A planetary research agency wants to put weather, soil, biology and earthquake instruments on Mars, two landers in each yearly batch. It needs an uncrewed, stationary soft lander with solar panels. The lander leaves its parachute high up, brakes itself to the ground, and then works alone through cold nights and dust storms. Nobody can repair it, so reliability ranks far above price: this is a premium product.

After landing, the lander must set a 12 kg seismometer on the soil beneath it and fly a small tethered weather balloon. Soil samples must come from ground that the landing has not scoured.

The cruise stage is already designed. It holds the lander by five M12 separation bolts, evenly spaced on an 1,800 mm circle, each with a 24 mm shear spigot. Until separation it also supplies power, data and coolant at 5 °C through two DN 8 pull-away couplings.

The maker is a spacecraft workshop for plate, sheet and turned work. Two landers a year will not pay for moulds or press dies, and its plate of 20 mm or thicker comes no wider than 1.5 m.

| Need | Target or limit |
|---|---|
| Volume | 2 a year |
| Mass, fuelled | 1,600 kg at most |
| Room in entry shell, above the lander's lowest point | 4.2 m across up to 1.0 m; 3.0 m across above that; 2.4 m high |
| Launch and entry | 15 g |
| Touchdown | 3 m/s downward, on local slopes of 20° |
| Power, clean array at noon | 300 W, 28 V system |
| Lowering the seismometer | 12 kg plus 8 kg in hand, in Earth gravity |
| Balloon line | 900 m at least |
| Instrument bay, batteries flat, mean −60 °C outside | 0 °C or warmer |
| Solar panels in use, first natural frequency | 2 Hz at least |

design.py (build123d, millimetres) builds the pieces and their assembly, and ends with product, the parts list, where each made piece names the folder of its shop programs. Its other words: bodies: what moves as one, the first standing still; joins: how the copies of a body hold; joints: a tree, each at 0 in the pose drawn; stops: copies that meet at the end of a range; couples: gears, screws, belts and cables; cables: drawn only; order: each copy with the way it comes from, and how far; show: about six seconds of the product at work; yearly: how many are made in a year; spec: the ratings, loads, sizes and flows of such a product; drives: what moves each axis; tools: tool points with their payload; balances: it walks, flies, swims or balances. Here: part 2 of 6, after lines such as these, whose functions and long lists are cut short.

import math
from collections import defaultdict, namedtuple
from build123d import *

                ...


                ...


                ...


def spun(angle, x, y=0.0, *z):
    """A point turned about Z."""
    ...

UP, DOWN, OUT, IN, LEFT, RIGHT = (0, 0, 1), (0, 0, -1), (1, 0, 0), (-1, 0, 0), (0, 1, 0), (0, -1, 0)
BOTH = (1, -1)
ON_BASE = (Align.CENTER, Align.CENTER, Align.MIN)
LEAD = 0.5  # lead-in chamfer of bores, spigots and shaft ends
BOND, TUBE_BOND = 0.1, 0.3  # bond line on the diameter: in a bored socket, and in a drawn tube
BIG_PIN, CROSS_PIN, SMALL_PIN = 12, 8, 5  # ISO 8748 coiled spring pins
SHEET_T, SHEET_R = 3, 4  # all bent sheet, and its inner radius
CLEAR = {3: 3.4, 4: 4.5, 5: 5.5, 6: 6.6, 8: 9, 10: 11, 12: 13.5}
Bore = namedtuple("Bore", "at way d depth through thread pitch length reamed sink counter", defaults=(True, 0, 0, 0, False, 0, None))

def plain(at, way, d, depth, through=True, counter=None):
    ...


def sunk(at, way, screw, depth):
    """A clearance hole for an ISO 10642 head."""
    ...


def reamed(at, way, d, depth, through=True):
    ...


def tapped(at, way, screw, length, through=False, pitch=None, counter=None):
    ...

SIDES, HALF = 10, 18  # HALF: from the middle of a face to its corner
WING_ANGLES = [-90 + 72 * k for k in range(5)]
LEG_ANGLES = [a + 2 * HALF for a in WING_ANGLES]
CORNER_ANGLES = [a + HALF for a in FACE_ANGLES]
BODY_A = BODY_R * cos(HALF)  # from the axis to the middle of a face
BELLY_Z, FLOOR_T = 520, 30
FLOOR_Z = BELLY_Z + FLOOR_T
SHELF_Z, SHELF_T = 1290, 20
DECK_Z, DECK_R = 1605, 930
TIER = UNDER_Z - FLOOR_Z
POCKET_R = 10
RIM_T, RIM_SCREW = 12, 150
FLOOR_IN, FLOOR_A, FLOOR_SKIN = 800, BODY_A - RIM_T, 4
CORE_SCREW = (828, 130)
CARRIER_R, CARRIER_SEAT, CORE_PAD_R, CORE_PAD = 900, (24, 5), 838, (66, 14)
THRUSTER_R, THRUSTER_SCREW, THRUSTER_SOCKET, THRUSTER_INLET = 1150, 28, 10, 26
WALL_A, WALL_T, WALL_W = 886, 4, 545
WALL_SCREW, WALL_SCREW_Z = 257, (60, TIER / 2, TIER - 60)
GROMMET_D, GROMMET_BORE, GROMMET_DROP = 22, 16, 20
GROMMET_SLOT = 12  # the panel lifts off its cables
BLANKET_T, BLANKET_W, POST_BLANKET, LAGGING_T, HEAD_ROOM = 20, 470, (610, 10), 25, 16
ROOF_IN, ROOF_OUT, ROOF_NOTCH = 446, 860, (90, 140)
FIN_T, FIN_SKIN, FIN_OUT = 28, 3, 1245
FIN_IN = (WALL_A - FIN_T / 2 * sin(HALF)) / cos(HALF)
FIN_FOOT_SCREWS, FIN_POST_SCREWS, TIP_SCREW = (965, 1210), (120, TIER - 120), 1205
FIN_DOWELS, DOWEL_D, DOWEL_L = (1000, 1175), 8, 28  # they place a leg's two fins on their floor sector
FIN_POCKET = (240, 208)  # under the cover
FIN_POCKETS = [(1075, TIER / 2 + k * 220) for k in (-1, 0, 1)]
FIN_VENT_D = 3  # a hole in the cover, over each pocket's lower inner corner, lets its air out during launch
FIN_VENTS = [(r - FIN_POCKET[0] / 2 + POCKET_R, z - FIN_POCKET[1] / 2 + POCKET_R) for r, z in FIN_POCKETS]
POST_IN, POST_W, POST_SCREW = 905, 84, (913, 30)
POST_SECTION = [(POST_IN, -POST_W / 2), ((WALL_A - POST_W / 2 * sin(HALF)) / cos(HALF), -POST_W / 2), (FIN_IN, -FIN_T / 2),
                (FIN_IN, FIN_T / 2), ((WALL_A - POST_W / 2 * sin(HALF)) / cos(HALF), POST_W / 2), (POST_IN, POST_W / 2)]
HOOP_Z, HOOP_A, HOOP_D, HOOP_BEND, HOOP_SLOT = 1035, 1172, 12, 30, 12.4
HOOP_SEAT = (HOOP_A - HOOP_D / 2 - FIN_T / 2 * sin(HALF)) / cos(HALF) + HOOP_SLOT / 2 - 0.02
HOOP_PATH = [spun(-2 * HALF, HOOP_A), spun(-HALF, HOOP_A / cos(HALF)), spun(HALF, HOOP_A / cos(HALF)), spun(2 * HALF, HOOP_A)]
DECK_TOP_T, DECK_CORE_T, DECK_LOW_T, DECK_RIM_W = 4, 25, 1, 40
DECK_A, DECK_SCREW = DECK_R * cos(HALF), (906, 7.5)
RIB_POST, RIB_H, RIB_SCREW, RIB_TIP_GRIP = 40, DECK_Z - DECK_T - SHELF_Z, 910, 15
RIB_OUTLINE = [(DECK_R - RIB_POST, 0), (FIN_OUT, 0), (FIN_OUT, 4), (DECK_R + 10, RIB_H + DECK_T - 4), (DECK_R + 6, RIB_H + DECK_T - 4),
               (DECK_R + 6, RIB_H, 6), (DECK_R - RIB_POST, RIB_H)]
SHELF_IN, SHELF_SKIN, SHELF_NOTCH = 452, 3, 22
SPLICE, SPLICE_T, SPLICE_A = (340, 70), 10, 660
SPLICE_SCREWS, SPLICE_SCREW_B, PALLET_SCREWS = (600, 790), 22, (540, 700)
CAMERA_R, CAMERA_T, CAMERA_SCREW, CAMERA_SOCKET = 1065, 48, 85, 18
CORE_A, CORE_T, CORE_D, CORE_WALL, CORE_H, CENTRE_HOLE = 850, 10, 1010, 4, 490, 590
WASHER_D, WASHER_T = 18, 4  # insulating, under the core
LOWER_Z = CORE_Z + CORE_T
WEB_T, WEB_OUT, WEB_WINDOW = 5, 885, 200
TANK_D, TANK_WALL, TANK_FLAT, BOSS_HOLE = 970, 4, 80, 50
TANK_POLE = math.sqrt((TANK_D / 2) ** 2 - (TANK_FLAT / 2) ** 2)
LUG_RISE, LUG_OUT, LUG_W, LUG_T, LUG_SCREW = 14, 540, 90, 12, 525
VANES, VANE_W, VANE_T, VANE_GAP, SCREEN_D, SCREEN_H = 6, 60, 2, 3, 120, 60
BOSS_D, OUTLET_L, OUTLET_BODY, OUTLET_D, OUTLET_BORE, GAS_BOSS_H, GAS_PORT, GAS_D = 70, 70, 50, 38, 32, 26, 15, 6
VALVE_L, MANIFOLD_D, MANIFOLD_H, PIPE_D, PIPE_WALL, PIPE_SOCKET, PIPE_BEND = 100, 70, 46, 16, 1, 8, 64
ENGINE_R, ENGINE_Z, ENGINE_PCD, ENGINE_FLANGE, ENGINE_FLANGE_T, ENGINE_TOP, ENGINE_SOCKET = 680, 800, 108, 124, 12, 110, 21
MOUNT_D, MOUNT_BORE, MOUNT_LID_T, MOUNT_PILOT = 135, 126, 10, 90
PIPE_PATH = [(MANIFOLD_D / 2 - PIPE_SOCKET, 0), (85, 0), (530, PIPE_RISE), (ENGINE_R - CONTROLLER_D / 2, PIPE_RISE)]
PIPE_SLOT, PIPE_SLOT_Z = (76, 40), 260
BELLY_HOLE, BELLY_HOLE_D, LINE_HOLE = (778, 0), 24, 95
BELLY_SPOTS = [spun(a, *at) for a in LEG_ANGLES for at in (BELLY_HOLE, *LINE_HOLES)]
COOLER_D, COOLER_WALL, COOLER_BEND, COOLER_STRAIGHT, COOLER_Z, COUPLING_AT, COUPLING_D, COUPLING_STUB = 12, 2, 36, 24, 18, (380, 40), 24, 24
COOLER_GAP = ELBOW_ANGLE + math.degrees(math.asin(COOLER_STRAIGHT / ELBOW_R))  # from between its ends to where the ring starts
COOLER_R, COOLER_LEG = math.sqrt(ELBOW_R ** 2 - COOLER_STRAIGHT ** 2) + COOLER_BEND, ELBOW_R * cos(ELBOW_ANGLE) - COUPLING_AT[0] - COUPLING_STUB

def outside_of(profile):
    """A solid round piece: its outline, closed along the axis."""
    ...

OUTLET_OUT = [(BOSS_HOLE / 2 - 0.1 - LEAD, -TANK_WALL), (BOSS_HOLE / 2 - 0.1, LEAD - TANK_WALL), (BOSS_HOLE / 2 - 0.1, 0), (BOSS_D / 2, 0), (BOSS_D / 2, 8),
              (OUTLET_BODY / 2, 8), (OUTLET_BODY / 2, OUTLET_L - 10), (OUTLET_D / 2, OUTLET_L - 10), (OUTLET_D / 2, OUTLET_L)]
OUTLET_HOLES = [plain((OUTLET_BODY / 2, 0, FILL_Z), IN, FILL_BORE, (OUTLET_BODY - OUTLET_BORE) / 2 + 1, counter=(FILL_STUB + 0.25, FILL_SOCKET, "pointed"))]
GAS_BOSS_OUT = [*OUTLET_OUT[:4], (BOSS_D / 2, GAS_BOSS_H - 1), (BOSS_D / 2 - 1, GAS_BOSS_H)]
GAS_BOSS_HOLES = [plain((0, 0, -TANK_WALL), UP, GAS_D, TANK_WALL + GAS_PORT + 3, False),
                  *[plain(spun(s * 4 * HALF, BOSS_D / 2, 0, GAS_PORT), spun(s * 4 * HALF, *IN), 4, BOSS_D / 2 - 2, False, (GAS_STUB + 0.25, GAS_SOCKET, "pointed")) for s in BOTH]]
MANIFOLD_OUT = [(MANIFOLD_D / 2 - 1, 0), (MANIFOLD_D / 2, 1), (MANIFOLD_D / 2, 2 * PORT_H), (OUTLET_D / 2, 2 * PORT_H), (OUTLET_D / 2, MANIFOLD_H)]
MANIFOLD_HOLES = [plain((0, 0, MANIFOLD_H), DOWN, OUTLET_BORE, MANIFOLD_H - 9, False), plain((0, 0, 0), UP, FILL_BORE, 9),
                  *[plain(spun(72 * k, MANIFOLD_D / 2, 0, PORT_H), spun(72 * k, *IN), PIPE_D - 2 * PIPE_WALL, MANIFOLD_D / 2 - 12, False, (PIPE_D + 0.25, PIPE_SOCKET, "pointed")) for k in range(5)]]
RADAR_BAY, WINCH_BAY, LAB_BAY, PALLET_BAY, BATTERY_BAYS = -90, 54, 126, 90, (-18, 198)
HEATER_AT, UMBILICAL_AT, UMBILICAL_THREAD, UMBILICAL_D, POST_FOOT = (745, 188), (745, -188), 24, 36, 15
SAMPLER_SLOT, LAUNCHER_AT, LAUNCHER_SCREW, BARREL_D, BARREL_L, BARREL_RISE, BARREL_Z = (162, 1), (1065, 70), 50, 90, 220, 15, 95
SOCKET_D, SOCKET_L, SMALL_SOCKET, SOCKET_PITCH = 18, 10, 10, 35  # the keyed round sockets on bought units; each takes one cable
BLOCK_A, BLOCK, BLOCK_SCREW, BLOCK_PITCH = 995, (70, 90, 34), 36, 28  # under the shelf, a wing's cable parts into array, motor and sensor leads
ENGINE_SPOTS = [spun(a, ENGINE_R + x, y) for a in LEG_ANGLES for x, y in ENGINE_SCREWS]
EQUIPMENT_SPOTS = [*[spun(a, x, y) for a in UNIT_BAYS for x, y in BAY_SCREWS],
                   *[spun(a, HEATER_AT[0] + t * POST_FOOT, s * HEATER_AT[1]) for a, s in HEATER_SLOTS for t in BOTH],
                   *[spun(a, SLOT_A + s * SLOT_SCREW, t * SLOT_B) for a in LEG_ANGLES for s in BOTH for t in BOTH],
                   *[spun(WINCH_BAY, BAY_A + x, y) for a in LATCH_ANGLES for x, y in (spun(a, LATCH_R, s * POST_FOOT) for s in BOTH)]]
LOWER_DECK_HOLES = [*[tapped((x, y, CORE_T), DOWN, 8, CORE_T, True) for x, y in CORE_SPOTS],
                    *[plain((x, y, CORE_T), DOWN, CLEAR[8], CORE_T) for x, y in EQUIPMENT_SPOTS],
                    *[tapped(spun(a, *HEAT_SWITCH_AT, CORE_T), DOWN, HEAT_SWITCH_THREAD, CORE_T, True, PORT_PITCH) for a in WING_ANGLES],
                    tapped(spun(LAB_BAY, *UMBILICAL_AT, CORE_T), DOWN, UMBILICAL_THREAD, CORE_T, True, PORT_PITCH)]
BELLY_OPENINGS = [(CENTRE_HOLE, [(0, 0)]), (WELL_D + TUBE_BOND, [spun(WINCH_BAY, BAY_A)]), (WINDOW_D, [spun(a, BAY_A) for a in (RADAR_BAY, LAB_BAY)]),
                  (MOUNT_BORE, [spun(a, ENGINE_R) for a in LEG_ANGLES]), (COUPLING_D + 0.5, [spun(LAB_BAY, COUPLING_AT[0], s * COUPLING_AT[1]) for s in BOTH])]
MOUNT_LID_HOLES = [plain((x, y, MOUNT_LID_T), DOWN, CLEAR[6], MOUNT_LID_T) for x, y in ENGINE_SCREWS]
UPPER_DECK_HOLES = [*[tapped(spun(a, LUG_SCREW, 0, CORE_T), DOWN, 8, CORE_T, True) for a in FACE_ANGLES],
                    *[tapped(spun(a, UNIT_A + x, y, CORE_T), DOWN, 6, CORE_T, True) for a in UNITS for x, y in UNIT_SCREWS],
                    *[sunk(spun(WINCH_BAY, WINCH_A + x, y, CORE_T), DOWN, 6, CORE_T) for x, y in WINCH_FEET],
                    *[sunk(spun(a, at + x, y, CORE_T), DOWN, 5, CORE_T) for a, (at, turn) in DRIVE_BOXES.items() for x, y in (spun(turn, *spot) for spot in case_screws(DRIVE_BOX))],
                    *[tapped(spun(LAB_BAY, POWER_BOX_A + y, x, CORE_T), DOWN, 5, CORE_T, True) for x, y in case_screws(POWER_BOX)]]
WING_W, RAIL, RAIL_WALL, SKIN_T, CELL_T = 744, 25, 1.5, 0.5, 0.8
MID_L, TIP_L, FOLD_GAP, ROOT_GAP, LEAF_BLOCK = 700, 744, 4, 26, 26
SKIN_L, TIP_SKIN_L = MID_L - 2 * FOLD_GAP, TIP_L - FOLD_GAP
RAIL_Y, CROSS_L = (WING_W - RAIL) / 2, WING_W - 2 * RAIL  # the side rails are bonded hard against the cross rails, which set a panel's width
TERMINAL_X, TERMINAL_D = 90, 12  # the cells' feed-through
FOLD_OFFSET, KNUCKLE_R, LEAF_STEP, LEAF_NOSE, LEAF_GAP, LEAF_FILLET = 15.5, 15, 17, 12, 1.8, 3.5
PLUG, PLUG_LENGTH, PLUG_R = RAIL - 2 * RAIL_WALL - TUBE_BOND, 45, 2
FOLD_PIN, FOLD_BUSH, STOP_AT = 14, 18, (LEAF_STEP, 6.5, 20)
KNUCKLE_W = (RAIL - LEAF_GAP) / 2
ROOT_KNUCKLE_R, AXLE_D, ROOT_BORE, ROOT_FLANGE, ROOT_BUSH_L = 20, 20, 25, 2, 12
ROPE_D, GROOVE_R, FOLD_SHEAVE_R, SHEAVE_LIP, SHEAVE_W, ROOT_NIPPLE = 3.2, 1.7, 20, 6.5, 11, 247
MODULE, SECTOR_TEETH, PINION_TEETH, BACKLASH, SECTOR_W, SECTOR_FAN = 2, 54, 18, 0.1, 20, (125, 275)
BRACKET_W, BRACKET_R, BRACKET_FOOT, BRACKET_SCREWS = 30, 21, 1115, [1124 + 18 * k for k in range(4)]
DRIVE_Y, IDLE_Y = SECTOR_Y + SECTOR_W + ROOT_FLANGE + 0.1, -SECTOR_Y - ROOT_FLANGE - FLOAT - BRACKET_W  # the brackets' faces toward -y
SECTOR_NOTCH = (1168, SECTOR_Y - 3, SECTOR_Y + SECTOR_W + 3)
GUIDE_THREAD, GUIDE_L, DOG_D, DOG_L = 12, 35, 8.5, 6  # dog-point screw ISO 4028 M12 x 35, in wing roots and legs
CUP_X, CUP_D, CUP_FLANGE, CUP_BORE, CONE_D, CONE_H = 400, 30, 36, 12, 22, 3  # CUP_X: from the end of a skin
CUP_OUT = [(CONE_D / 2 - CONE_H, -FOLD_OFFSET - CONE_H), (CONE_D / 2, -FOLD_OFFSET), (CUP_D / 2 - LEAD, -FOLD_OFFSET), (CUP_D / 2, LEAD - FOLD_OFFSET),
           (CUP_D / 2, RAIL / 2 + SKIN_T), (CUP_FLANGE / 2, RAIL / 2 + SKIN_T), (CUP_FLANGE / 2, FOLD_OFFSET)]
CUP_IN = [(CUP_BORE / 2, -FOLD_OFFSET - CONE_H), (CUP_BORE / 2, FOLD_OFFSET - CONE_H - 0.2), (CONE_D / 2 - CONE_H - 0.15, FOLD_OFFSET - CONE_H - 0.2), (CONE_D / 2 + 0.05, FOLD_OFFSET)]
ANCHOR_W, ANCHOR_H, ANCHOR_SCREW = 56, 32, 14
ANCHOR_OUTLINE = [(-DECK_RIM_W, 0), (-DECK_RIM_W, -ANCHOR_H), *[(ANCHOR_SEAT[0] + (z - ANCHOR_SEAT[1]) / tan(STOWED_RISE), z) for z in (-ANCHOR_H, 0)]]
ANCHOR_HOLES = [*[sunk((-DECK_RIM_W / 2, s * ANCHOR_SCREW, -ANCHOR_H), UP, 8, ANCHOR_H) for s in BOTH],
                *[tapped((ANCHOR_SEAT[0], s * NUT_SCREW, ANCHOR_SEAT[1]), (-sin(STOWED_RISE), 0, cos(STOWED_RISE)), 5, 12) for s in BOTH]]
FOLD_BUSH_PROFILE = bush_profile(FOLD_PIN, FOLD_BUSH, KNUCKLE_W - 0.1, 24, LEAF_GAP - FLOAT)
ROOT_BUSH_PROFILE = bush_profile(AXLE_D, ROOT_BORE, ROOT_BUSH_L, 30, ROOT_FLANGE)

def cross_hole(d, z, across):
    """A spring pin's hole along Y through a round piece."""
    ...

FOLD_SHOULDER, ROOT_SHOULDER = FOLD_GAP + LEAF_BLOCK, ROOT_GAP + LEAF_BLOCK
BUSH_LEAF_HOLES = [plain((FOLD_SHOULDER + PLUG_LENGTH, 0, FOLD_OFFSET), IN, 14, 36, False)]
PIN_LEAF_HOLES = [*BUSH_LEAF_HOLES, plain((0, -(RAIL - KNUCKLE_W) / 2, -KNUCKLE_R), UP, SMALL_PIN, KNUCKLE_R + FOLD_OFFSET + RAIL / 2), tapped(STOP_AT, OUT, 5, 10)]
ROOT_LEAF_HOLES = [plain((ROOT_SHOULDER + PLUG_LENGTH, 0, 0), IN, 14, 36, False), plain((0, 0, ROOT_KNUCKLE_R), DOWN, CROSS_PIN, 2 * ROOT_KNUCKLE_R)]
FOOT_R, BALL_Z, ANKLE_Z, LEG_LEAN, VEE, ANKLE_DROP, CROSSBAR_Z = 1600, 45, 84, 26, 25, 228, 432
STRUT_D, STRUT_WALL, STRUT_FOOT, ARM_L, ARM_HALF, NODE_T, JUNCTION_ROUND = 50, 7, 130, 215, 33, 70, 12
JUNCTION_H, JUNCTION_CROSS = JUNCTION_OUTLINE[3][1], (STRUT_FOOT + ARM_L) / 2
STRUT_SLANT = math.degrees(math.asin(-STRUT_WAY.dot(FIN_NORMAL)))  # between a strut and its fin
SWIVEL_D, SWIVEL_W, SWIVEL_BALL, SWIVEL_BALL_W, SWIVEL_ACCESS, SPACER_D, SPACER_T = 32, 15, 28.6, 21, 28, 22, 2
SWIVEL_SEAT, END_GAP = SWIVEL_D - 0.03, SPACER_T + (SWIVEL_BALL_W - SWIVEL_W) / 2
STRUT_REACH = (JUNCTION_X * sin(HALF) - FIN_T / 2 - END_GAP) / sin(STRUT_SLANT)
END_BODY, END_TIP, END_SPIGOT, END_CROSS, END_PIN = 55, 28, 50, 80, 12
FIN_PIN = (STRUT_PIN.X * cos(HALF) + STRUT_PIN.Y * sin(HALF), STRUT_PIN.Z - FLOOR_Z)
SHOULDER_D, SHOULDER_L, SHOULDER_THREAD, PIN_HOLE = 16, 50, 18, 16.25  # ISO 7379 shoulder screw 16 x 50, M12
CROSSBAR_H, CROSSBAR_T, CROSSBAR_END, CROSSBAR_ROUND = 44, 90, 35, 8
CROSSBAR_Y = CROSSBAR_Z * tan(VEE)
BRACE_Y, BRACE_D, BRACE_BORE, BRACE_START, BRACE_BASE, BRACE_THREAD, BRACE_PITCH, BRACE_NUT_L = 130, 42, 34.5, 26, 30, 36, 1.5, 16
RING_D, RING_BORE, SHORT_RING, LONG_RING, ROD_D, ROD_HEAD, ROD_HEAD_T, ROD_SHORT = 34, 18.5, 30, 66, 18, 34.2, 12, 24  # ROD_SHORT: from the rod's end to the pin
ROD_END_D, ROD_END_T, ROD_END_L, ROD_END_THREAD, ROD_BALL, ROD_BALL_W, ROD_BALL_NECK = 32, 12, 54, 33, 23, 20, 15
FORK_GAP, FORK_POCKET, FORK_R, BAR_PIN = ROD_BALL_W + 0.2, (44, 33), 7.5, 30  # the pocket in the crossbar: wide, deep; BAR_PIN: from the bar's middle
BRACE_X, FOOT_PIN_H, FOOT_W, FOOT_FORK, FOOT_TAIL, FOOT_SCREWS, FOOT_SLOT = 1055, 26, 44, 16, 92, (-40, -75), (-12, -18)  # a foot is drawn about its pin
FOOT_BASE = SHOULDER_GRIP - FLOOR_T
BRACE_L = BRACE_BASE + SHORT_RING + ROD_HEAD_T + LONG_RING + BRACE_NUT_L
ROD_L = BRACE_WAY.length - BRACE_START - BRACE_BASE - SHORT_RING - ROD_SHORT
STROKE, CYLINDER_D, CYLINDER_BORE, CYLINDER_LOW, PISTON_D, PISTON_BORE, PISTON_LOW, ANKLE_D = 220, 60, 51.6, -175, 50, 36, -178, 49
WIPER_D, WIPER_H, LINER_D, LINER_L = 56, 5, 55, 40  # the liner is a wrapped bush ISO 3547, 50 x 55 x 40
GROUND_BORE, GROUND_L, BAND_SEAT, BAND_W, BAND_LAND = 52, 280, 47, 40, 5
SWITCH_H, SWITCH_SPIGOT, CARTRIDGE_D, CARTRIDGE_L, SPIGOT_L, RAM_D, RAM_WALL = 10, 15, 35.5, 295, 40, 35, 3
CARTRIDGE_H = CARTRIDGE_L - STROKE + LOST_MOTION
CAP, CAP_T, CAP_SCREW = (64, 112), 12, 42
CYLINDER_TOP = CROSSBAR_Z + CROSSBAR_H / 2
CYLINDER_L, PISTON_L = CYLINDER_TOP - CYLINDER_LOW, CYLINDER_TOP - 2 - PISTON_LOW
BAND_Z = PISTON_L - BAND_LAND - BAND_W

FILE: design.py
BAND_GROOVE = (BAND_Z - 0.15, BAND_Z + BAND_W + 0.15, BAND_SEAT / 2)  # from, to, radius
RAM_LOW = PISTON_LOW + SPIGOT_L + CARTRIDGE_H
RAM_L = CYLINDER_TOP - SWITCH_H - RAM_LOW
# A dog-point screw runs in the piston's keyway: it keeps the cranked ankle from turning, and ends the stroke outward. The cylinder vents through its cap.
GUIDE_Z, KEYWAY_W, KEYWAY_DEPTH = 88, 8.7, 3
SPOT_FACE_D, SPOT_FACE_Y, SPOT_FACE_DEPTH = 20, 72, 11  # in the junction's slanted side, so that the screw's hole starts square
KEYWAY_ENDS = (GUIDE_Z - PISTON_LOW - 2, GUIDE_Z - PISTON_LOW + STROKE - (KEYWAY_W - DOG_D) / 2)
GUIDE_Y = PISTON_D / 2 - KEYWAY_DEPTH + 0.3 + GUIDE_L
BALL_D, STUD_BORE, STUD_SEAT, STUD_THREAD, STUD_THREAD_L, SEAT_R, FOOT_TILT = 40, 22, 18, 12, 16, 20.05, 25
NECK_D = STUD_BORE - 0.04
SEAT_D, RETAINER_H, SEAT_PCD, SEAT_SPIGOT, SEAT_DRAIN = 100, 14, 80, 30, 12
SEAT_SCREWS = [spun(30 + 60 * k, SEAT_PCD / 2) for k in range(6)]
# The ball wears a baked PTFE film (friction 0.08). The pad's weight, 13 mm under the ball, then hangs it within 8 degrees of level, well inside the dish's slope
PAD_D, PAD_FLAT, PAD_H, PAD_T, PAD_BEND = 420, 110, 58, 6, 30  # the cone starts at the ball seat, so that soil does not bend the flat


def spigot(z, bore, length):
    """A bonded spigot that runs from its shoulder at z by length, which is signed; listed from the shoulder to its end."""
    r = (bore - TUBE_BOND) / 2
    return [(r, z), (r, z + length - math.copysign(1, length)), (r - 1, z + length)]


STRUT_END_OUT = [*spigot(-END_BODY, STRUT_D - 2 * STRUT_WALL, -END_SPIGOT)[::-1], (STRUT_D / 2, -END_BODY), (STRUT_D / 2, END_TIP - 1), (STRUT_D / 2 - 1, END_TIP)]
SWIVEL_AT, SWIVEL_WAY = (-END_PIN * sin(STRUT_SLANT), 0, -END_PIN * cos(STRUT_SLANT)), (cos(STRUT_SLANT), 0, -sin(STRUT_SLANT))
SWIVEL_HOLES = [Bore(SWIVEL_AT, SWIVEL_WAY, SWIVEL_SEAT, SWIVEL_W, False, sink=SWIVEL_SEAT + 2 * LEAD), plain(SWIVEL_AT, SWIVEL_WAY, SWIVEL_ACCESS, 48)]
BRACE_OUT = [(BRACE_D / 2 - 2, 0), (BRACE_D / 2, 2), (BRACE_D / 2, BRACE_L - LEAD), (BRACE_D / 2 - LEAD, BRACE_L)]
BRACE_HOLES = [tapped((0, 0, 0), UP, 12, BRACE_BASE, True), Bore((0, 0, BRACE_L), DOWN, BRACE_BORE, BRACE_L - BRACE_BASE, False, BRACE_THREAD, BRACE_PITCH, BRACE_NUT_L + 4)]
BRACE_ROD_OUT = [(ROD_HEAD / 2 - LEAD, 0), (ROD_HEAD / 2, LEAD), (ROD_HEAD / 2, ROD_HEAD_T), (ROD_D / 2, ROD_HEAD_T), (ROD_D / 2, ROD_L - LEAD), (ROD_D / 2 - LEAD, ROD_L)]
BRACE_ROD_HOLES = [tapped((0, 0, ROD_L), DOWN, 12, ROD_END_THREAD + 1)]
BRACE_NUT_OUT = [(BRACE_THREAD / 2 - 1, 0), (BRACE_THREAD / 2, 1), (BRACE_THREAD / 2, BRACE_NUT_L - 1), (BRACE_THREAD / 2 - 1, BRACE_NUT_L)]
BRACE_NUT_BORE = ROD_D + 0.25
BRACE_NUT_HOLES = [plain((s * 13, 0, BRACE_NUT_L), DOWN, 4, 5, False) for s in BOTH]  # for a pin spanner
FOOT_OUTLINE = [(-FOOT_TAIL, -FOOT_PIN_H), (FOOT_FORK, -FOOT_PIN_H), (FOOT_FORK, FOOT_FORK), (-FOOT_FORK, FOOT_FORK), (-FOOT_FORK, FOOT_BASE - FOOT_PIN_H), (-FOOT_TAIL, FOOT_BASE - FOOT_PIN_H)]
FOOT_HOLES = [*[plain((x, 0, FOOT_BASE - FOOT_PIN_H), DOWN, PIN_HOLE, FOOT_BASE) for x in FOOT_SCREWS], cross_hole(BIG_PIN, 0, FOOT_W)]
ANKLE_OUT = [(ANKLE_D / 2, -12), (ANKLE_D / 2, ANKLE_DROP + PISTON_LOW), *spigot(ANKLE_DROP + PISTON_LOW, PISTON_BORE, SPIGOT_L)]
ANKLE_HOLES = [tapped((0, 0, 0), (sin(LEG_LEAN), 0, cos(LEG_LEAN)), STUD_THREAD, STUD_SEAT + STUD_THREAD_L + 3, pitch=1.5, counter=(STUD_BORE, STUD_SEAT)),
               cross_hole(CROSS_PIN, ANKLE_DROP + PISTON_LOW + SPIGOT_L / 2, PISTON_BORE)]
PISTON_OUT = [(PISTON_D / 2 - 1, 0), (PISTON_D / 2, 1), (PISTON_D / 2, PISTON_L)]
PISTON_HOLES = [cross_hole(CROSS_PIN, SPIGOT_L / 2, PISTON_D)]
CYLINDER_IN = [(WIPER_D / 2 + 0.3, 0), (WIPER_D / 2, 0.3), (WIPER_D / 2, WIPER_H), (LINER_D / 2, WIPER_H + LEAD), (LINER_D / 2, WIPER_H + LINER_L), (CYLINDER_BORE / 2, WIPER_H + LINER_L),
               (CYLINDER_BORE / 2, CYLINDER_L - GROUND_L), (GROUND_BORE / 2, CYLINDER_L - GROUND_L), (GROUND_BORE / 2, CYLINDER_L - 1), (GROUND_BORE / 2 + 1, CYLINDER_L)]
CYLINDER_HOLES = [plain((0, CYLINDER_D / 2, GUIDE_Z - CYLINDER_LOW), RIGHT, CLEAR[GUIDE_THREAD], 6)]
CAP_HOLES = [plain((0, 0, CAP_T), DOWN, SMALL_SOCKET + 1, CAP_T), *[sunk((0, s * CAP_SCREW, CAP_T), DOWN, 10, CAP_T) for s in BOTH]]
STRUT_HOLES = [*[plain((STRUT_D / 2, 0, along - STRUT_FOOT), IN, CROSS_PIN, STRUT_D) for along in (JUNCTION_CROSS, STRUT_REACH - END_CROSS)],
               cross_hole(CROSS_PIN, CROSSBAR_Z / cos(VEE) - STRUT_FOOT, STRUT_D)]
JUNCTION_HOLES = [*[plain((NODE_T / 2, s * JUNCTION_CROSS * sin(VEE), JUNCTION_CROSS * cos(VEE)), IN, CROSS_PIN, NODE_T) for s in BOTH],
                  tapped((0, SPOT_FACE_Y, GUIDE_Z), RIGHT, GUIDE_THREAD, SPOT_FACE_Y - CYLINDER_D / 2 + 1, True, counter=(13, 16))]
CROSSBAR_HOLES = [*[plain((-BAR_PIN, s * BRACE_Y, CROSSBAR_H / 2), DOWN, BIG_PIN, CROSSBAR_H) for s in BOTH], *[tapped((0, s * CAP_SCREW, CROSSBAR_H / 2), DOWN, 10, 21) for s in BOTH],
                  *[plain((0, s * (CROSSBAR_Y + CROSSBAR_END * cos(VEE)), -CROSSBAR_END * sin(VEE)), (0, -s * cos(VEE), sin(VEE)), CROSS_PIN, 2 * CROSSBAR_END, False) for s in BOTH]]
NECK_Z, STUD_SHOULDER = math.sqrt(BALL_D ** 2 - NECK_D ** 2) / 2, ANKLE_Z - BALL_Z + STUD_SEAT
STUD_RELIEF = (STUD_SHOULDER, STUD_SHOULDER + 3.15, STUD_THREAD / 2 - 1.1)
STUD_POLE, STUD_KEY = 8, 8  # the flat on the ball's pole, and its hexagon socket
STUD_OUT = [(STUD_POLE, -math.sqrt(BALL_D ** 2 / 4 - STUD_POLE ** 2)), (BALL_D / 2, 0, BALL_D / 2), (NECK_D / 2, NECK_Z, BALL_D / 2),
            (NECK_D / 2, STUD_SHOULDER - LEAD), (NECK_D / 2 - LEAD, STUD_SHOULDER), (STUD_THREAD / 2, STUD_SHOULDER), (STUD_THREAD / 2, STUD_SHOULDER + STUD_THREAD_L - 1.2), (STUD_THREAD / 2 - 1.2, STUD_SHOULDER + STUD_THREAD_L)]
SEAT_OUT = [(SEAT_SPIGOT / 2 - 0.1 - LEAD, -BALL_Z + 0.5), (SEAT_SPIGOT / 2 - 0.1, 1 - BALL_Z), (SEAT_SPIGOT / 2 - 0.1, PAD_T - BALL_Z), (SEAT_D / 2, PAD_T - BALL_Z),
            (SEAT_D / 2, -LEAD), (SEAT_D / 2 - LEAD, 0)]
SEAT_IN = [(SEAT_DRAIN / 2, -BALL_Z + 0.5), (SEAT_DRAIN / 2, -math.sqrt(SEAT_R ** 2 - SEAT_DRAIN ** 2 / 4)), (SEAT_R, 0, SEAT_R)]
SEAT_HOLES = [tapped((x, y, 0), DOWN, 6, 13) for x, y in SEAT_SCREWS]
MOUTH = FOOT_TILT + math.degrees(math.asin((NECK_D / 2 + 0.05) / SEAT_R))  # the neck meets the retainer's mouth at full tilt
RETAINER_OUT = [(SEAT_D / 2 - LEAD, 0), (SEAT_D / 2, LEAD), (SEAT_D / 2, RETAINER_H - 2), (SEAT_D / 2 - 2, RETAINER_H)]
RETAINER_IN = [(SEAT_R, 0), (SEAT_R * sin(MOUTH), SEAT_R * cos(MOUTH), SEAT_R), (SEAT_R * sin(MOUTH) + (RETAINER_H - SEAT_R * cos(MOUTH)) * tan(FOOT_TILT), RETAINER_H)]
RETAINER_HOLES = [plain((x, y, RETAINER_H), DOWN, CLEAR[6], RETAINER_H) for x, y in SEAT_SCREWS]
PAD_SLOPE = math.degrees(math.atan2(PAD_H - PAD_T, (PAD_D - PAD_FLAT) / 2))

# ---------------------------------------------------------------- exhaust shields
SHIELD_X, SHIELD_FLARE, SHIELD_L, SHIELD_W = 1192, 28, 450, 770  # the footpad clears its lower edge at full tilt
SIDE_LIP = (13, 3)  # how far the side lips stop short of the top and bottom bends
SHIELD_LIP, SHIELD_TAB, SHIELD_SCREW_X, SHIELD_SCREWS = 20, (45, 540), 1160, (-120, 0, 120)
STAY_X, STAY_SCREW_X, STAY_Y, STAY_W, STAY_SLOPE, STAY_FOOT, STAY_RIVET = 1010, 985, 220, 60, 30, 40, 25  # behind the shield


def setback(angle):
    """From a bend's sharp outer corner to the start of its radius."""
    return (SHEET_R + SHEET_T) * tan(angle / 2)


TAB_BEND, STAY_BEND = 90 - SHIELD_FLARE, 90 - SHIELD_FLARE - STAY_SLOPE
SHIELD_BASE = (setback(TAB_BEND), SHIELD_L - setback(90), SHIELD_W / 2 - setback(90))  # x from, x to, half width of the flat face
STAY_L = ((SHIELD_X - STAY_X) * cos(SHIELD_FLARE) - SHEET_T) / sin(STAY_BEND)  # between its sharp corners
RIVET_X = (STAY_X - SHIELD_X + STAY_L * cos(STAY_SLOPE)) * sin(SHIELD_FLARE) + STAY_L * sin(STAY_SLOPE) * cos(SHIELD_FLARE) + STAY_RIVET
RIVET_D = 5
SHIELD_HOLES = [*[plain((RIVET_X, s * STAY_Y, 0), UP, RIVET_D + 0.1, SHEET_T) for s in BOTH],
                *[plain((-(SHIELD_X - SHIELD_SCREW_X) * cos(TAB_BEND), y, (SHIELD_X - SHIELD_SCREW_X) * sin(TAB_BEND)), (sin(TAB_BEND), 0, cos(TAB_BEND)), CLEAR[6], SHEET_T) for y in SHIELD_SCREWS]]
STAY_HOLES = [plain((-(STAY_X - STAY_SCREW_X) * cos(STAY_SLOPE), 0, (STAY_X - STAY_SCREW_X) * sin(STAY_SLOPE)), (sin(STAY_SLOPE), 0, cos(STAY_SLOPE)), CLEAR[6], SHEET_T),
              plain((STAY_L + STAY_RIVET * cos(STAY_BEND), 0, STAY_RIVET * sin(STAY_BEND)), (-sin(STAY_BEND), 0, cos(STAY_BEND)), RIVET_D + 0.1, SHEET_T)]


# ---------------------------------------------------------------- pockets and holes of the frame
def bay_pocket(face, side, a0, a1, b0, land):
    """A pocket in one half of a face: from a0 to a1 outward, and from b0 off the face's middle to a land beside the corner."""
    return [spun(face, a, side * b) for a, b in ((a0, b0), (a1, b0), (a1, a1 * tan(HALF) - land), (a0, a0 * tan(HALF) - land))][::side]


FLOOR_POCKETS = [[(1010, -105), (1130, -105), (1130, 105), (1010, 105)],
                 *[bay_pocket(0, s, *size) for s in BOTH for size in ((850, 960, 18, 48), (1010, 1130, 155, 48))],
                 *[bay_pocket(s * 2 * HALF, -s, *size) for s in BOTH for size in ((850, 970, 12, 48), (985, 1150, 12, 48))]]
SECTOR_SPOTS = [spun(a, CORE_SCREW[0], s * CORE_SCREW[1]) for a, s in ((0, 1), (0, -1), (2 * HALF, -1), (-2 * HALF, 1))]
FLOOR_HOLES = [*[plain((x, y, 0), UP, CLEAR[8], FLOOR_T, counter=(15, 9)) for x, y in SECTOR_SPOTS],
               *[plain(spun(s * HALF, r, 0, 0), UP, CLEAR[10], FLOOR_T, counter=(18, 11)) for s in BOTH for r in FIN_FOOT_SCREWS],
               *[plain(spun(s * HALF, THRUSTER_R, t * THRUSTER_SCREW, 0), UP, CLEAR[6], FLOOR_T) for s in BOTH for t in BOTH],
               *[reamed(spun(s * HALF, r, 0, FLOOR_T), DOWN, DOWEL_D, DOWEL_L / 2, False) for s in BOTH for r in FIN_DOWELS],
               *[plain((BRACE_X + x, s * BRACE_Y, 0), UP, PIN_HOLE, FLOOR_T) for x in FOOT_SCREWS for s in BOTH],
               *[plain(spun(-2 * HALF, LAUNCHER_AT[0] + s * LAUNCHER_SCREW, LAUNCHER_AT[1], FLOOR_T), DOWN, CLEAR[6], FLOOR_SKIN) for s in BOTH],
               *[tapped((SHIELD_SCREW_X, y, 0), UP, 6, 15) for y in SHIELD_SCREWS], *[tapped((STAY_SCREW_X, s * STAY_Y, 0), UP, 6, 15) for s in BOTH],
               tapped(spun(HALF, CARRIER_R, 0, 0), UP, 12, FLOOR_T, True, counter=CARRIER_SEAT),
               *[tapped(spun(a, FLOOR_A, s * RIM_SCREW, FLOOR_T / 2), spun(a, *IN), 6, 15) for a, s in ((0, 1), (0, -1), (2 * HALF, -1), (-2 * HALF, 1))]]
RIM_HOLES = [sunk((RIM_T / 2, s * RIM_SCREW, 0), IN, 6, RIM_T) for s in BOTH]
SHELF_POCKETS = [*[bay_pocket(0, s, *size) for s in BOTH for size in ((490, 660, 6, 6), (672, 840, 6, 6), (910, 1170, 60, 110))],
                 *[bay_pocket(s * 2 * HALF, -s, *size) for s in BOTH for size in ((490, 660, 40, 6), (672, 840, 40, 6), (910, 1170, 8, 105))]]
SHELF_HOLES = [*[sunk((x, y + BRACKET_W / 2, SHELF_T), DOWN, 6, SHELF_T) for x in BRACKET_SCREWS for y in (DRIVE_Y, IDLE_Y)],
               *[sunk(spun(s * HALF, POST_SCREW[0], t * POST_SCREW[1], SHELF_T), DOWN, 6, SHELF_T) for s in BOTH for t in BOTH],
               *[sunk(spun(s * HALF, RIB_SCREW, 0, 0), UP, 8, SHELF_T) for s in BOTH],
               *[plain(spun(s * HALF, TIP_SCREW, 0, 0), UP, CLEAR[8], SHELF_T) for s in BOTH],
               *[plain(spun(s * 2 * HALF, a, 0, 0), UP, CLEAR[8], SHELF_T) for s in BOTH for a in PALLET_SCREWS],
               *[tapped(spun(s * 2 * HALF, a, -s * SPLICE_SCREW_B, 0), UP, 5, 13) for s in BOTH for a in SPLICE_SCREWS],
               *[tapped(spun(s * HALF, CAMERA_R + t * CAMERA_SCREW, s * CAMERA_T, 0), UP, 5, 13) for s in BOTH for t in BOTH],
               *[tapped((BLOCK_A, s * BLOCK_SCREW, 0), UP, 5, 13) for s in BOTH]]

SPLICE_HOLES = [*[plain((a - SPLICE_A, s * SPLICE_SCREW_B, SPLICE_T), DOWN, CLEAR[5], SPLICE_T) for a in SPLICE_SCREWS for s in BOTH],
                *[tapped((a - SPLICE_A, 0, SPLICE_T), DOWN, 8, SPLICE_T, True) for a in PALLET_SCREWS]]
FIN_HOLES = [plain((FIN_PIN[0], FIN_T / 2 - FIN_SKIN, FIN_PIN[1]), RIGHT, PIN_HOLE, FIN_T - FIN_SKIN), *[tapped((r, 0, 0), UP, 10, 24) for r in FIN_FOOT_SCREWS],
             *[Bore((r, 0, 0), UP, DOWEL_D + 0.1, DOWEL_L / 2 + 2, False, sink=DOWEL_D + 2) for r in FIN_DOWELS],
             *[tapped((FIN_IN, 0, z), OUT, 6, 16) for z in FIN_POST_SCREWS], tapped((TIP_SCREW, 0, TIER), DOWN, 8, 18)]
POST_HOLES = [*[plain((POST_IN, 0, z), OUT, CLEAR[6], FIN_IN - POST_IN) for z in FIN_POST_SCREWS],
              *[tapped(spun(s * HALF, WALL_A, -s * WALL_SCREW, z), spun(s * HALF, *IN), 5, 19, True) for s in BOTH for z in WALL_SCREW_Z],
              *[tapped((POST_SCREW[0], s * POST_SCREW[1], TIER), DOWN, 6, 17) for s in BOTH]]
RIB_HOLES = [tapped((RIB_SCREW, 0, 0), UP, 8, 18), *[tapped((DECK_SCREW[0], s * DECK_SCREW[1], RIB_H), DOWN, 4, 12) for s in BOTH],
             plain((TIP_SCREW, 0, 56), DOWN, CLEAR[8], 56, counter=(20, 56 - RIB_TIP_GRIP - 0.7, "pointed")), sunk((TIP_SCREW, 0, RIB_TIP_GRIP), DOWN, 8, RIB_TIP_GRIP)]
DECK_SCREWS = [spun(a, DECK_SCREW[0], s * DECK_SCREW[1]) for a in CORNER_ANGLES for s in BOTH]
DECK_TOP_HOLES = [sunk((x, y, DECK_TOP_T), DOWN, 4, DECK_TOP_T) for x, y in DECK_SCREWS]
DECK_RIM_HOLES = [*[plain((x - DECK_A + DECK_RIM_W / 2, y, DECK_CORE_T / 2), DOWN, CLEAR[4], DECK_CORE_T) for x, y in (spun(s * HALF, DECK_SCREW[0], -s * DECK_SCREW[1]) for s in BOTH)],
                  *[tapped((0, s * ANCHOR_SCREW, -DECK_CORE_T / 2), UP, 8, DECK_CORE_T, True) for s in BOTH]]
LUG_HOLES = [plain((LUG_SCREW, 0, LUG_T), DOWN, CLEAR[8], LUG_T)]


# ================================================================ shared features
def drill(holes):
    """Cuts a list of holes into the piece that is being built."""
    cutters = []
    for h in holes:
        mouth, lift = Plane(h.at, z_dir=h.way), 0.0 if h.sink or h.counter else 0.001
        cutters.append(Solid.make_cylinder(h.d / 2, h.depth + lift + 0.001 * h.through, mouth.offset(-lift)))
        if h.thread:
            cutters[-1] = cutters[-1].fuse(Solid.make_cylinder(h.thread / 2, h.length + lift + 0.001 * h.through, mouth.offset(-lift)))
        if h.sink:
            cutters[-1] = cutters[-1].fuse(Solid.make_cone(h.sink / 2, h.d / 2, (h.sink - h.d) / 2, mouth))
        if h.counter:
            cutters[-1] = cutters[-1].fuse(Solid.make_cylinder(h.counter[0] / 2, h.counter[1], mouth))
            if "pointed" in h.counter:
                cutters[-1] = cutters[-1].fuse(Solid.make_cone(h.counter[0] / 2, 0, h.counter[0] / 2 / tan(59), mouth.offset(h.counter[1])))
    for cutter in cutters:
        add(cutter, mode=Mode.SUBTRACT)


def outline(corners, radius=0):
    """A polygon; a third number at a corner, or radius for all, rounds it."""
    with BuildSketch() as sketch:
        with BuildLine():
            Polyline([c[:2] for c in corners], close=True)
        make_face()
        for c in corners:
            if r := c[2] if len(c) > 2 else radius:
                fillet(sketch.vertices().sort_by_distance((c[0], c[1], 0))[0], r)
    face = sketch.sketch.face()
    return face if face.normal_at().Z > 0 else -face


def half_section(*runs):
    """The half section of a round piece through (r, z) points. A third number is the radius of an arc about the origin that ends at that point."""
    with BuildSketch(Plane.XZ) as sketch:
        with BuildLine():
            for run in runs:
                for a, b in zip(run, run[1:]):
                    if len(b) > 2:
                        ThreePointArc(a[:2], (Vector(*a[:2]) + Vector(*b[:2])).normalized() * b[2], b[:2])
                    else:
                        Line(a[:2], b[:2])
            Line(runs[0][0][:2], runs[-1][0 if len(runs) > 1 else -1][:2])
            if len(runs) > 1:
                Line(runs[0][-1][:2], runs[1][-1][:2])
        make_face()
    return sketch.sketch


def rope_groove(radius, z):
    """The section of a sheave's groove, for a rope whose middle runs at that radius."""
    with BuildSketch(Plane.XZ) as sketch:
        with Locations((radius + SHEAVE_LIP, z)):
            SlotCenterToCenter(2 * SHEAVE_LIP, 2 * GROOVE_R)
    return sketch.sketch


def square_groove(z0, z1, radius, top):
    return half_section([(radius, z0), (top, z0), (top, z1), (radius, z1)])


def gear_outline(teeth, module=MODULE):
    """Involute teeth of 20 degrees, the first on +x."""
    pitch = module * teeth / 2
    base, tip, root = pitch * cos(20), pitch + module, pitch - 1.25 * module
    roll = lambda r: math.degrees(math.sqrt(max(r * r / base / base - 1, 0)) - math.acos(min(base / r, 1)))
    half = lambda r: math.degrees((math.pi * module / 2 - BACKLASH) / (2 * pitch)) + roll(pitch) - roll(r)
    start = max(base, root + 0.3 * module)
    radii, foot = [start + (tip - start) * k / 5 for k in range(6)], half(start) + math.degrees(0.225 * module / root)
    with BuildSketch() as sketch:
        with BuildLine():
            for a in (360 / teeth * k for k in range(teeth)):
                for s in BOTH:
                    flank = Spline([spun(a + s * half(r), r) for r in radii])
                    TangentArc(flank @ 0, spun(a + s * foot, root), tangent=-(flank % 0))
                ThreePointArc(spun(a - half(tip), tip), spun(a, tip), spun(a + half(tip), tip))
                ThreePointArc(spun(a + foot, root), spun(a + 180 / teeth, root), spun(a + 360 / teeth - foot, root))
        make_face()
    return sketch.sketch


def fold(at, way, width, angle, leg):
    """A flange of bent sheet that starts at a point of the flat face, runs off along way and bends up."""
    outer = SHEET_R + SHEET_T
    arc = lambda r, a: Vector(r * sin(a), outer - r * cos(a))
    run = Vector(cos(angle), sin(angle)) * leg
    with BuildPart() as flange:
        with BuildSketch(Plane(at, x_dir=way, z_dir=Vector(way).cross(Vector(UP)))):
            with BuildLine():
                for r in (outer, SHEET_R):
                    ThreePointArc(arc(r, 0), arc(r, angle / 2), arc(r, angle))
                Line(arc(outer, 0), arc(SHEET_R, 0))
                Polyline(arc(outer, angle), arc(outer, angle) + run, arc(SHEET_R, angle) + run, arc(SHEET_R, angle))
            make_face()
        extrude(amount=width / 2, both=True)
    return flange.part


def sector_outline(inner, apothem):
    """A fifth of a ten-sided plate, from the middle of one face to the middle of the next but one."""
    with BuildSketch() as sketch:
        with BuildLine():
            Polyline(spun(-2 * HALF, inner), spun(-2 * HALF, apothem), spun(-HALF, apothem / cos(HALF)), spun(HALF, apothem / cos(HALF)), spun(2 * HALF, apothem), spun(2 * HALF, inner))
            ThreePointArc(spun(2 * HALF, inner), (inner, 0), spun(-2 * HALF, inner))
        make_face()
    return sketch.sketch


def mitred_bar(apothem, width, height, holes):
    """One side of a ten-sided ring, along Y; apothem is that of its outer face."""
    with BuildPart() as bar:
        extrude(outline([(x * width / 2, s * (apothem + (x - 1) * width / 2) * tan(HALF)) for x, s in ((-1, -1), (1, -1), (1, 1), (-1, 1))]), height / 2, both=True)
        drill(holes)
    return bar.part


def round_tube(d, bore, length, holes=()):
    with BuildPart() as tube:
        with BuildSketch():
            Circle(d / 2)
            Circle(bore / 2, mode=Mode.SUBTRACT)
        extrude(amount=length)
        drill(holes)
    return tube.part


def turned(*runs, holes=()):
    with BuildPart() as piece:
        revolve(half_section(*runs), Axis.Z)
        drill(holes)
    return piece.part


def bent_rod(path, d, radius, bore=0):
    with BuildPart() as rod:
        with BuildLine() as line:
            FilletPolyline(path, radius=radius)
        with BuildSketch(Plane((*path[0], 0), z_dir=Vector(path[1]) - Vector(path[0]))):
            Circle(d / 2)
            if bore:
                Circle(bore / 2, mode=Mode.SUBTRACT)
        sweep(path=line.wire())
    return rod.part


# ================================================================ frame
def make_floor_sector():
    with BuildPart() as sector:
        extrude(sector_outline(FLOOR_IN, FLOOR_A), FLOOR_T, dir=UP)
        for corners in FLOOR_POCKETS:
            extrude(outline(corners, POCKET_R), FLOOR_T - FLOOR_SKIN, mode=Mode.SUBTRACT)
        drill(FLOOR_HOLES)
    return sector.part


def make_core_pad():
    with BuildPart() as pad:
        Box(*CORE_PAD, WASHER_T, align=ON_BASE)
    return pad.part


def make_rim_bar():
    return mitred_bar(BODY_A, RIM_T, FLOOR_T, RIM_HOLES)


def shelf_outline():
    with BuildSketch() as sketch:
        add(sector_outline(SHELF_IN, BODY_A))
        with Locations([spun(s * 2 * HALF, SHELF_IN) for s in BOTH]):
            Circle(SHELF_NOTCH, mode=Mode.SUBTRACT)  # cable way
        x, y0, y1 = SECTOR_NOTCH
        add(outline([(x, y0), (x + 50, y0), (x + 50, y1), (x, y1)], POCKET_R), mode=Mode.SUBTRACT)  # room for the root gear
    return sketch.sketch


def make_shelf_sector():
    with BuildPart() as sector:
        extrude(shelf_outline(), SHELF_T, dir=UP)
        for corners in SHELF_POCKETS:
            extrude(outline(corners, POCKET_R), SHELF_T - SHELF_SKIN, mode=Mode.SUBTRACT)
        drill(SHELF_HOLES)
    return sector.part


def make_shelf_splice():
    with BuildPart() as splice:
        with BuildSketch():
            RectangleRounded(*SPLICE, POCKET_R)
        extrude(amount=SPLICE_T)
        drill(SPLICE_HOLES)
    return splice.part


def fin_outline():
    with BuildSketch() as sketch:
        add(outline([(FIN_IN, 0), (FIN_OUT, 0), (FIN_OUT, TIER), (FIN_IN, TIER)]))
        with Locations((HOOP_SEAT + 20, HOOP_Z - FLOOR_Z)):
            SlotCenterToCenter(40, HOOP_SLOT, mode=Mode.SUBTRACT)
    return sketch.sketch


def make_fin():
    face = Plane.XZ.offset(FIN_SKIN - FIN_T / 2)
    with BuildPart() as fin:
        with BuildSketch(face):
            add(fin_outline())
        extrude(amount=FIN_T - FIN_SKIN)
        with BuildSketch(face):
            with Locations(FIN_POCKETS):
                RectangleRounded(*FIN_POCKET, POCKET_R)
        extrude(amount=FIN_T - 2 * FIN_SKIN, mode=Mode.SUBTRACT)
        drill(FIN_HOLES)
    return fin.part


def make_fin_cover():
    with BuildPart() as cover:
        with BuildSketch():
            add(fin_outline())
            with Locations(FIN_PIN):
                Circle(SHOULDER_D / 2 + 0.5, mode=Mode.SUBTRACT)
            with Locations(FIN_VENTS):
                Circle(FIN_VENT_D / 2, mode=Mode.SUBTRACT)
        extrude(amount=FIN_SKIN)
    return cover.part


def make_corner_post():
    with BuildPart() as post:
        extrude(outline(POST_SECTION), TIER)
        drill(POST_HOLES)
    return post.part


def make_side_panel():
    with BuildPart() as panel:
        with BuildSketch():
            RectangleRounded(WALL_W, TIER - 1, 2)
            with Locations([(s * WALL_SCREW, z - TIER / 2) for s in BOTH for z in WALL_SCREW_Z]):
                Circle(CLEAR[5] / 2, mode=Mode.SUBTRACT)
            with Locations((0, TIER / 2 - GROMMET_DROP)):
                Circle(GROMMET_D / 2, mode=Mode.SUBTRACT)
                Rectangle(GROMMET_SLOT, GROMMET_DROP, align=(Align.CENTER, Align.MIN), mode=Mode.SUBTRACT)
        extrude(amount=WALL_T)
    return panel.part


def make_blanket():
    with BuildPart() as blanket:
        with BuildSketch():
            RectangleRounded(BLANKET_W, TIER - 4, 5)
            with Locations((0, TIER / 2)):
                RectangleRounded(90, 170, 20, mode=Mode.SUBTRACT)  # cable way
        extrude(amount=BLANKET_T)
    return blanket.part


def make_post_blanket():
    length, thickness = POST_BLANKET
    with BuildPart() as blanket:
        with BuildSketch():
            with Locations((length / 2, 0)):
                RectangleRounded(length, POST_W, 5)
            with Locations([(z - 3, 0) for z in FIN_POST_SCREWS]):
                Circle(CAP_HEAD[6] / 2 + 1, mode=Mode.SUBTRACT)
        extrude(amount=thickness)
    return blanket.part


def make_floor_blanket():
    with BuildPart() as blanket:
        with BuildSketch():
            Circle(FLOOR_IN - 1)
            for d, spots in (*BELLY_OPENINGS, (BELLY_HOLE_D + 8, BELLY_SPOTS), (UMBILICAL_D + 2, [spun(LAB_BAY, *UMBILICAL_AT)]), (HEAD_ROOM + 2, EQUIPMENT_SPOTS)):
                with Locations(spots):
                    Circle(d / 2, mode=Mode.SUBTRACT)
        extrude(amount=LAGGING_T)
    return blanket.part


def make_roof_blanket():
    with BuildPart() as blanket:
        with BuildSketch():
            Circle(ROOF_OUT)
            Circle(ROOF_IN, mode=Mode.SUBTRACT)
            with PolarLocations(SPLICE_A, 5, LEG_ANGLES[0]):
                RectangleRounded(SPLICE[0] + 2, SPLICE[1] + 2, POCKET_R, mode=Mode.SUBTRACT)
            with PolarLocations(SHELF_IN, 5, LEG_ANGLES[0]):
                Circle(SHELF_NOTCH, mode=Mode.SUBTRACT)  # cable ways
            with PolarLocations(ROOF_OUT, 5, WING_ANGLES[0]):
                RectangleRounded(*ROOF_NOTCH, POCKET_R, mode=Mode.SUBTRACT)
        extrude(amount=LAGGING_T)
    return blanket.part


def make_hoop_rod():
    return bent_rod(HOOP_PATH, HOOP_D, HOOP_BEND)


def make_upper_rib():
    with BuildPart() as rib:
        with BuildSketch(Plane.XZ):
            add(outline(RIB_OUTLINE))
        extrude(amount=FIN_T / 2, both=True)
        drill(RIB_HOLES)
    return rib.part


def make_deck_top():
    with BuildPart() as skin:
        with BuildSketch():
            RegularPolygon(DECK_R, SIDES)
        extrude(amount=DECK_TOP_T)
        drill(DECK_TOP_HOLES)
    return skin.part


def make_deck_underskin():
    with BuildPart() as skin:
        with BuildSketch():
            RegularPolygon(DECK_R, SIDES)
            with Locations(DECK_SCREWS):
                Circle(CLEAR[4] / 2, mode=Mode.SUBTRACT)
            with Locations([spun(a, DECK_A - DECK_RIM_W / 2, s * ANCHOR_SCREW) for a in WING_ANGLES for s in BOTH]):
                Circle(CLEAR[8] / 2, mode=Mode.SUBTRACT)
        extrude(amount=DECK_LOW_T)
    return skin.part


def make_deck_rim():
    return mitred_bar(DECK_A, DECK_RIM_W, DECK_CORE_T, DECK_RIM_HOLES)


# ================================================================ core and tank
def lower_deck_outline():
    with BuildSketch() as sketch:
        RegularPolygon(CORE_A / cos(HALF), SIDES)
        for d, spots in (*BELLY_OPENINGS, (BELLY_HOLE_D, BELLY_SPOTS)):
            with Locations(spots):
                Circle(d / 2, mode=Mode.SUBTRACT)
    return sketch.sketch


def make_lower_deck():
    with BuildPart() as deck:
        extrude(lower_deck_outline(), CORE_T)
        drill(LOWER_DECK_HOLES)
    return deck.part


def make_upper_deck():
    with BuildPart() as deck:
        with BuildSketch():
            RegularPolygon(CORE_A / cos(HALF), SIDES)
            Circle(TANK_D / 2 + 7, mode=Mode.SUBTRACT)
            with Locations(ENGINE_SPOTS):
                Circle(HEAD_ROOM / 2, mode=Mode.SUBTRACT)  # for the engines' screws and their driver
        extrude(amount=CORE_T)
        drill(UPPER_DECK_HOLES)
    return deck.part


def make_core_cylinder():
    with BuildPart() as cylinder:
        add(round_tube(CORE_D, CORE_D - 2 * CORE_WALL, CORE_H))
        with BuildSketch(*[Plane(spun(a, CORE_D / 2, 0, PIPE_SLOT_Z), x_dir=UP, z_dir=spun(a, *IN)) for a in LEG_ANGLES]):
            SlotOverall(*PIPE_SLOT)
        extrude(amount=2 * CORE_WALL, mode=Mode.SUBTRACT)
    return cylinder.part


def make_engine_mount():
    return round_tube(MOUNT_D, MOUNT_BORE, ENGINE_Z - LOWER_Z)


def make_mount_lid():
    return round_tube(MOUNT_D, MOUNT_PILOT + 0.5, MOUNT_LID_T, MOUNT_LID_HOLES)


def make_coolant_pipe():
    """A ring whose two ends turn inward, side by side about +x."""
    x, y = COUPLING_AT[0] + COUPLING_STUB, COUPLING_AT[1]
    with BuildPart() as pipe:
        with BuildLine() as line:
            for s in BOTH:
                Line((x, s * y), (x + COOLER_LEG, s * y))
                elbow = TangentArc((x + COOLER_LEG, s * y), spun(s * COOLER_GAP, COOLER_R, -s * COOLER_STRAIGHT), tangent=OUT)
                Line(elbow @ 1, spun(s * COOLER_GAP, COOLER_R))
            ThreePointArc(spun(COOLER_GAP, COOLER_R), (-COOLER_R, 0), spun(-COOLER_GAP, COOLER_R))
        with BuildSketch(Plane((x, y, 0), z_dir=OUT)):
            Circle(COOLER_D / 2)
            Circle(COOLER_D / 2 - COOLER_WALL, mode=Mode.SUBTRACT)
        sweep(path=line.wire())
    return pipe.part


def make_web():
    with BuildPart() as web:
        with BuildSketch():
            add(outline([(CORE_D / 2, 0), (WEB_OUT, 0), (WEB_OUT, CORE_H), (CORE_D / 2, CORE_H)]))
            with Locations(((CORE_D / 2 + WEB_OUT) / 2, CORE_H / 2)):
                SlotOverall(1.5 * WEB_WINDOW, WEB_WINDOW, rotation=90, mode=Mode.SUBTRACT)
        extrude(amount=WEB_T)
    return web.part


def make_tank_shell():
    """Half of the tank, its pole up."""
    inner, under = TANK_D / 2 - TANK_WALL, TANK_POLE - TANK_WALL
    return turned([(TANK_D / 2, 0), (TANK_FLAT / 2, TANK_POLE, TANK_D / 2), (BOSS_HOLE / 2, TANK_POLE)],
                  [(inner, 0), (math.sqrt(inner ** 2 - under ** 2), under, inner), (BOSS_HOLE / 2, under)])


def make_tank_lug():
    with BuildPart() as lug:
        with BuildSketch():
            add(outline([(TANK_D / 2 - 10, -LUG_W / 2), (LUG_OUT, -LUG_W / 3, POCKET_R), (LUG_OUT, LUG_W / 3, POCKET_R), (TANK_D / 2 - 10, LUG_W / 2)]))
            Circle(math.sqrt(TANK_D ** 2 / 4 - LUG_RISE ** 2), mode=Mode.SUBTRACT)
        extrude(amount=LUG_T)
        drill(LUG_HOLES)
    return lug.part


def make_tank_vane():
    """About the tank's centre, the pole toward +y."""
    wall = TANK_D / 2 - TANK_WALL
    with BuildPart() as vane:
        with BuildSketch():
            Circle(wall)
            Circle(wall - VANE_W, mode=Mode.SUBTRACT)
            with Locations((SCREEN_D / 2 + 1, VANE_GAP)):
                Rectangle(wall, wall, align=Align.MIN, mode=Mode.INTERSECT)
        extrude(amount=VANE_T)
    return vane.part


def make_outlet_boss():
    return turned(OUTLET_OUT, [(OUTLET_BORE / 2, -TANK_WALL), (OUTLET_BORE / 2, OUTLET_L)], holes=OUTLET_HOLES)


def make_gas_boss():
    return turned(outside_of(GAS_BOSS_OUT), holes=GAS_BOSS_HOLES)


def make_manifold():
    return turned(outside_of(MANIFOLD_OUT), holes=MANIFOLD_HOLES)


def make_feed_pipe():
    return bent_rod(PIPE_PATH, PIPE_D, PIPE_BEND, PIPE_D - 2 * PIPE_WALL)


# ================================================================ wings
def square_tube(length, mitres=(False, False)):
    """A rail along X from 0; a mitred end is longest at +y."""
    with BuildPart() as rail:
        with BuildSketch(Plane.YZ):
            Rectangle(RAIL, RAIL)
            Rectangle(RAIL - 2 * RAIL_WALL, RAIL - 2 * RAIL_WALL, mode=Mode.SUBTRACT)
        extrude(amount=length)
        for x, way, mitred in zip((0, length), BOTH, mitres):
            if mitred:
                split(bisect_by=Plane((x, RAIL / 2, 0), z_dir=(way, 1, 0)))
    return rail.part


def make_side_rail():
    return square_tube(SKIN_L - 2 * LEAF_BLOCK)


def make_cross_rail():
    return square_tube(CROSS_L)


def make_tip_side_rail():
    return square_tube(TIP_SKIN_L - LEAF_BLOCK, (False, True))


def make_tip_rail():
    return square_tube(WING_W, (True, True))


def skin(length, notched_ends):
    """A panel's skin, notched for the hinge leaves."""
    with BuildPart() as sheet:
        with BuildSketch():
            Rectangle(length, WING_W, align=(Align.MIN, Align.CENTER))
            with Locations([(x, s * WING_W / 2) for x in notched_ends for s in BOTH]):
                Rectangle(2 * LEAF_BLOCK + 1, 2 * RAIL + 2, mode=Mode.SUBTRACT)
            with Locations((CUP_X, 0)):
                Circle(CUP_D / 2 + BOND, mode=Mode.SUBTRACT)
            with Locations((TERMINAL_X, 0)):
                Circle(TERMINAL_D / 2 + 1, mode=Mode.SUBTRACT)
        extrude(amount=SKIN_T)
    return sheet.part


def make_wing_skin():
    return skin(SKIN_L, (0, SKIN_L))


def make_tip_skin():
    return skin(TIP_SKIN_L, (0,))


def make_hold_down_cup():
    return turned(CUP_OUT, CUP_IN)


def make_hold_down_block():
    with BuildPart() as block:
        with BuildSketch(Plane.XZ):
            add(outline(ANCHOR_OUTLINE))
        extrude(amount=ANCHOR_W / 2, both=True)
        drill(ANCHOR_HOLES)
    return block.part


def fold_leaf_outline(length=FOLD_SHOULDER):
    with BuildSketch() as sketch:
        Circle(KNUCKLE_R)
        add(outline([(-LEAF_NOSE, FOLD_OFFSET - RAIL / 2), (length, FOLD_OFFSET - RAIL / 2), (length, FOLD_OFFSET + RAIL / 2), (-LEAF_NOSE, FOLD_OFFSET + RAIL / 2, 2)]))
        fillet([v for v in sketch.vertices() if abs(math.hypot(v.X, v.Y) - KNUCKLE_R) < 0.01 and v.Y > 1], LEAF_FILLET)
    return sketch.sketch

def root_leaf_outline(length=ROOT_SHOULDER):
    with BuildSketch() as sketch:
        Circle(ROOT_KNUCKLE_R)
        Rectangle(length, RAIL, align=(Align.MIN, Align.CENTER))
        fillet([v for v in sketch.vertices() if 1 < v.X < ROOT_KNUCKLE_R], 8)
    return sketch.sketch


def rail_plug(x, z):
    with BuildPart() as plug:
        with BuildSketch(Plane.YZ.offset(x)):
            with Locations((0, z)):
                RectangleRounded(PLUG, PLUG, PLUG_R)
        extrude(amount=PLUG_LENGTH)
        chamfer(plug.edges().group_by(Axis.X)[-1], LEAD)
    return plug.part


def knuckle_bore(d):
    return reamed((0, -LEAF_GAP / 2, 0), RIGHT, d, KNUCKLE_W)


def fold_leaf(bore, holes):
    with BuildPart() as leaf:
        with BuildSketch(Plane.XZ):
            add(fold_leaf_outline())
        extrude(amount=RAIL / 2, both=True)
        with Locations((LEAF_STEP, -LEAF_GAP / 2, 0)):
            Box(4 * RAIL, RAIL, 4 * RAIL, align=(Align.MAX, Align.MIN, Align.CENTER), mode=Mode.SUBTRACT)  # room for the other leaf
        add(rail_plug(FOLD_SHOULDER, FOLD_OFFSET))
        drill([knuckle_bore(bore), *holes])
    return leaf.part


def make_pin_leaf():
    return fold_leaf(FOLD_PIN, PIN_LEAF_HOLES)


def make_bush_leaf():
    return fold_leaf(FOLD_BUSH, BUSH_LEAF_HOLES)


def make_root_leaf():
    with BuildPart() as leaf:
        with BuildSketch(Plane.XZ):
            add(root_leaf_outline())
        extrude(amount=RAIL / 2, both=True)
        add(rail_plug(ROOT_SHOULDER, 0))
        drill([*[reamed((0, s * RAIL / 2, 0), (0, -s, 0), ROOT_BORE, RAIL) for s in BOTH], *ROOT_LEAF_HOLES])
    return leaf.part


def make_fold_bush():
    return turned(*FOLD_BUSH_PROFILE)


def make_root_bush():
    return turned(*ROOT_BUSH_PROFILE)


def sheave(profile, radius, groove_z, holes):
    with BuildPart() as piece:
        revolve(half_section(outside_of(profile)), Axis.Z)
        revolve(rope_groove(radius, groove_z), Axis.Z, mode=Mode.SUBTRACT)
        drill(holes)
    return piece.part
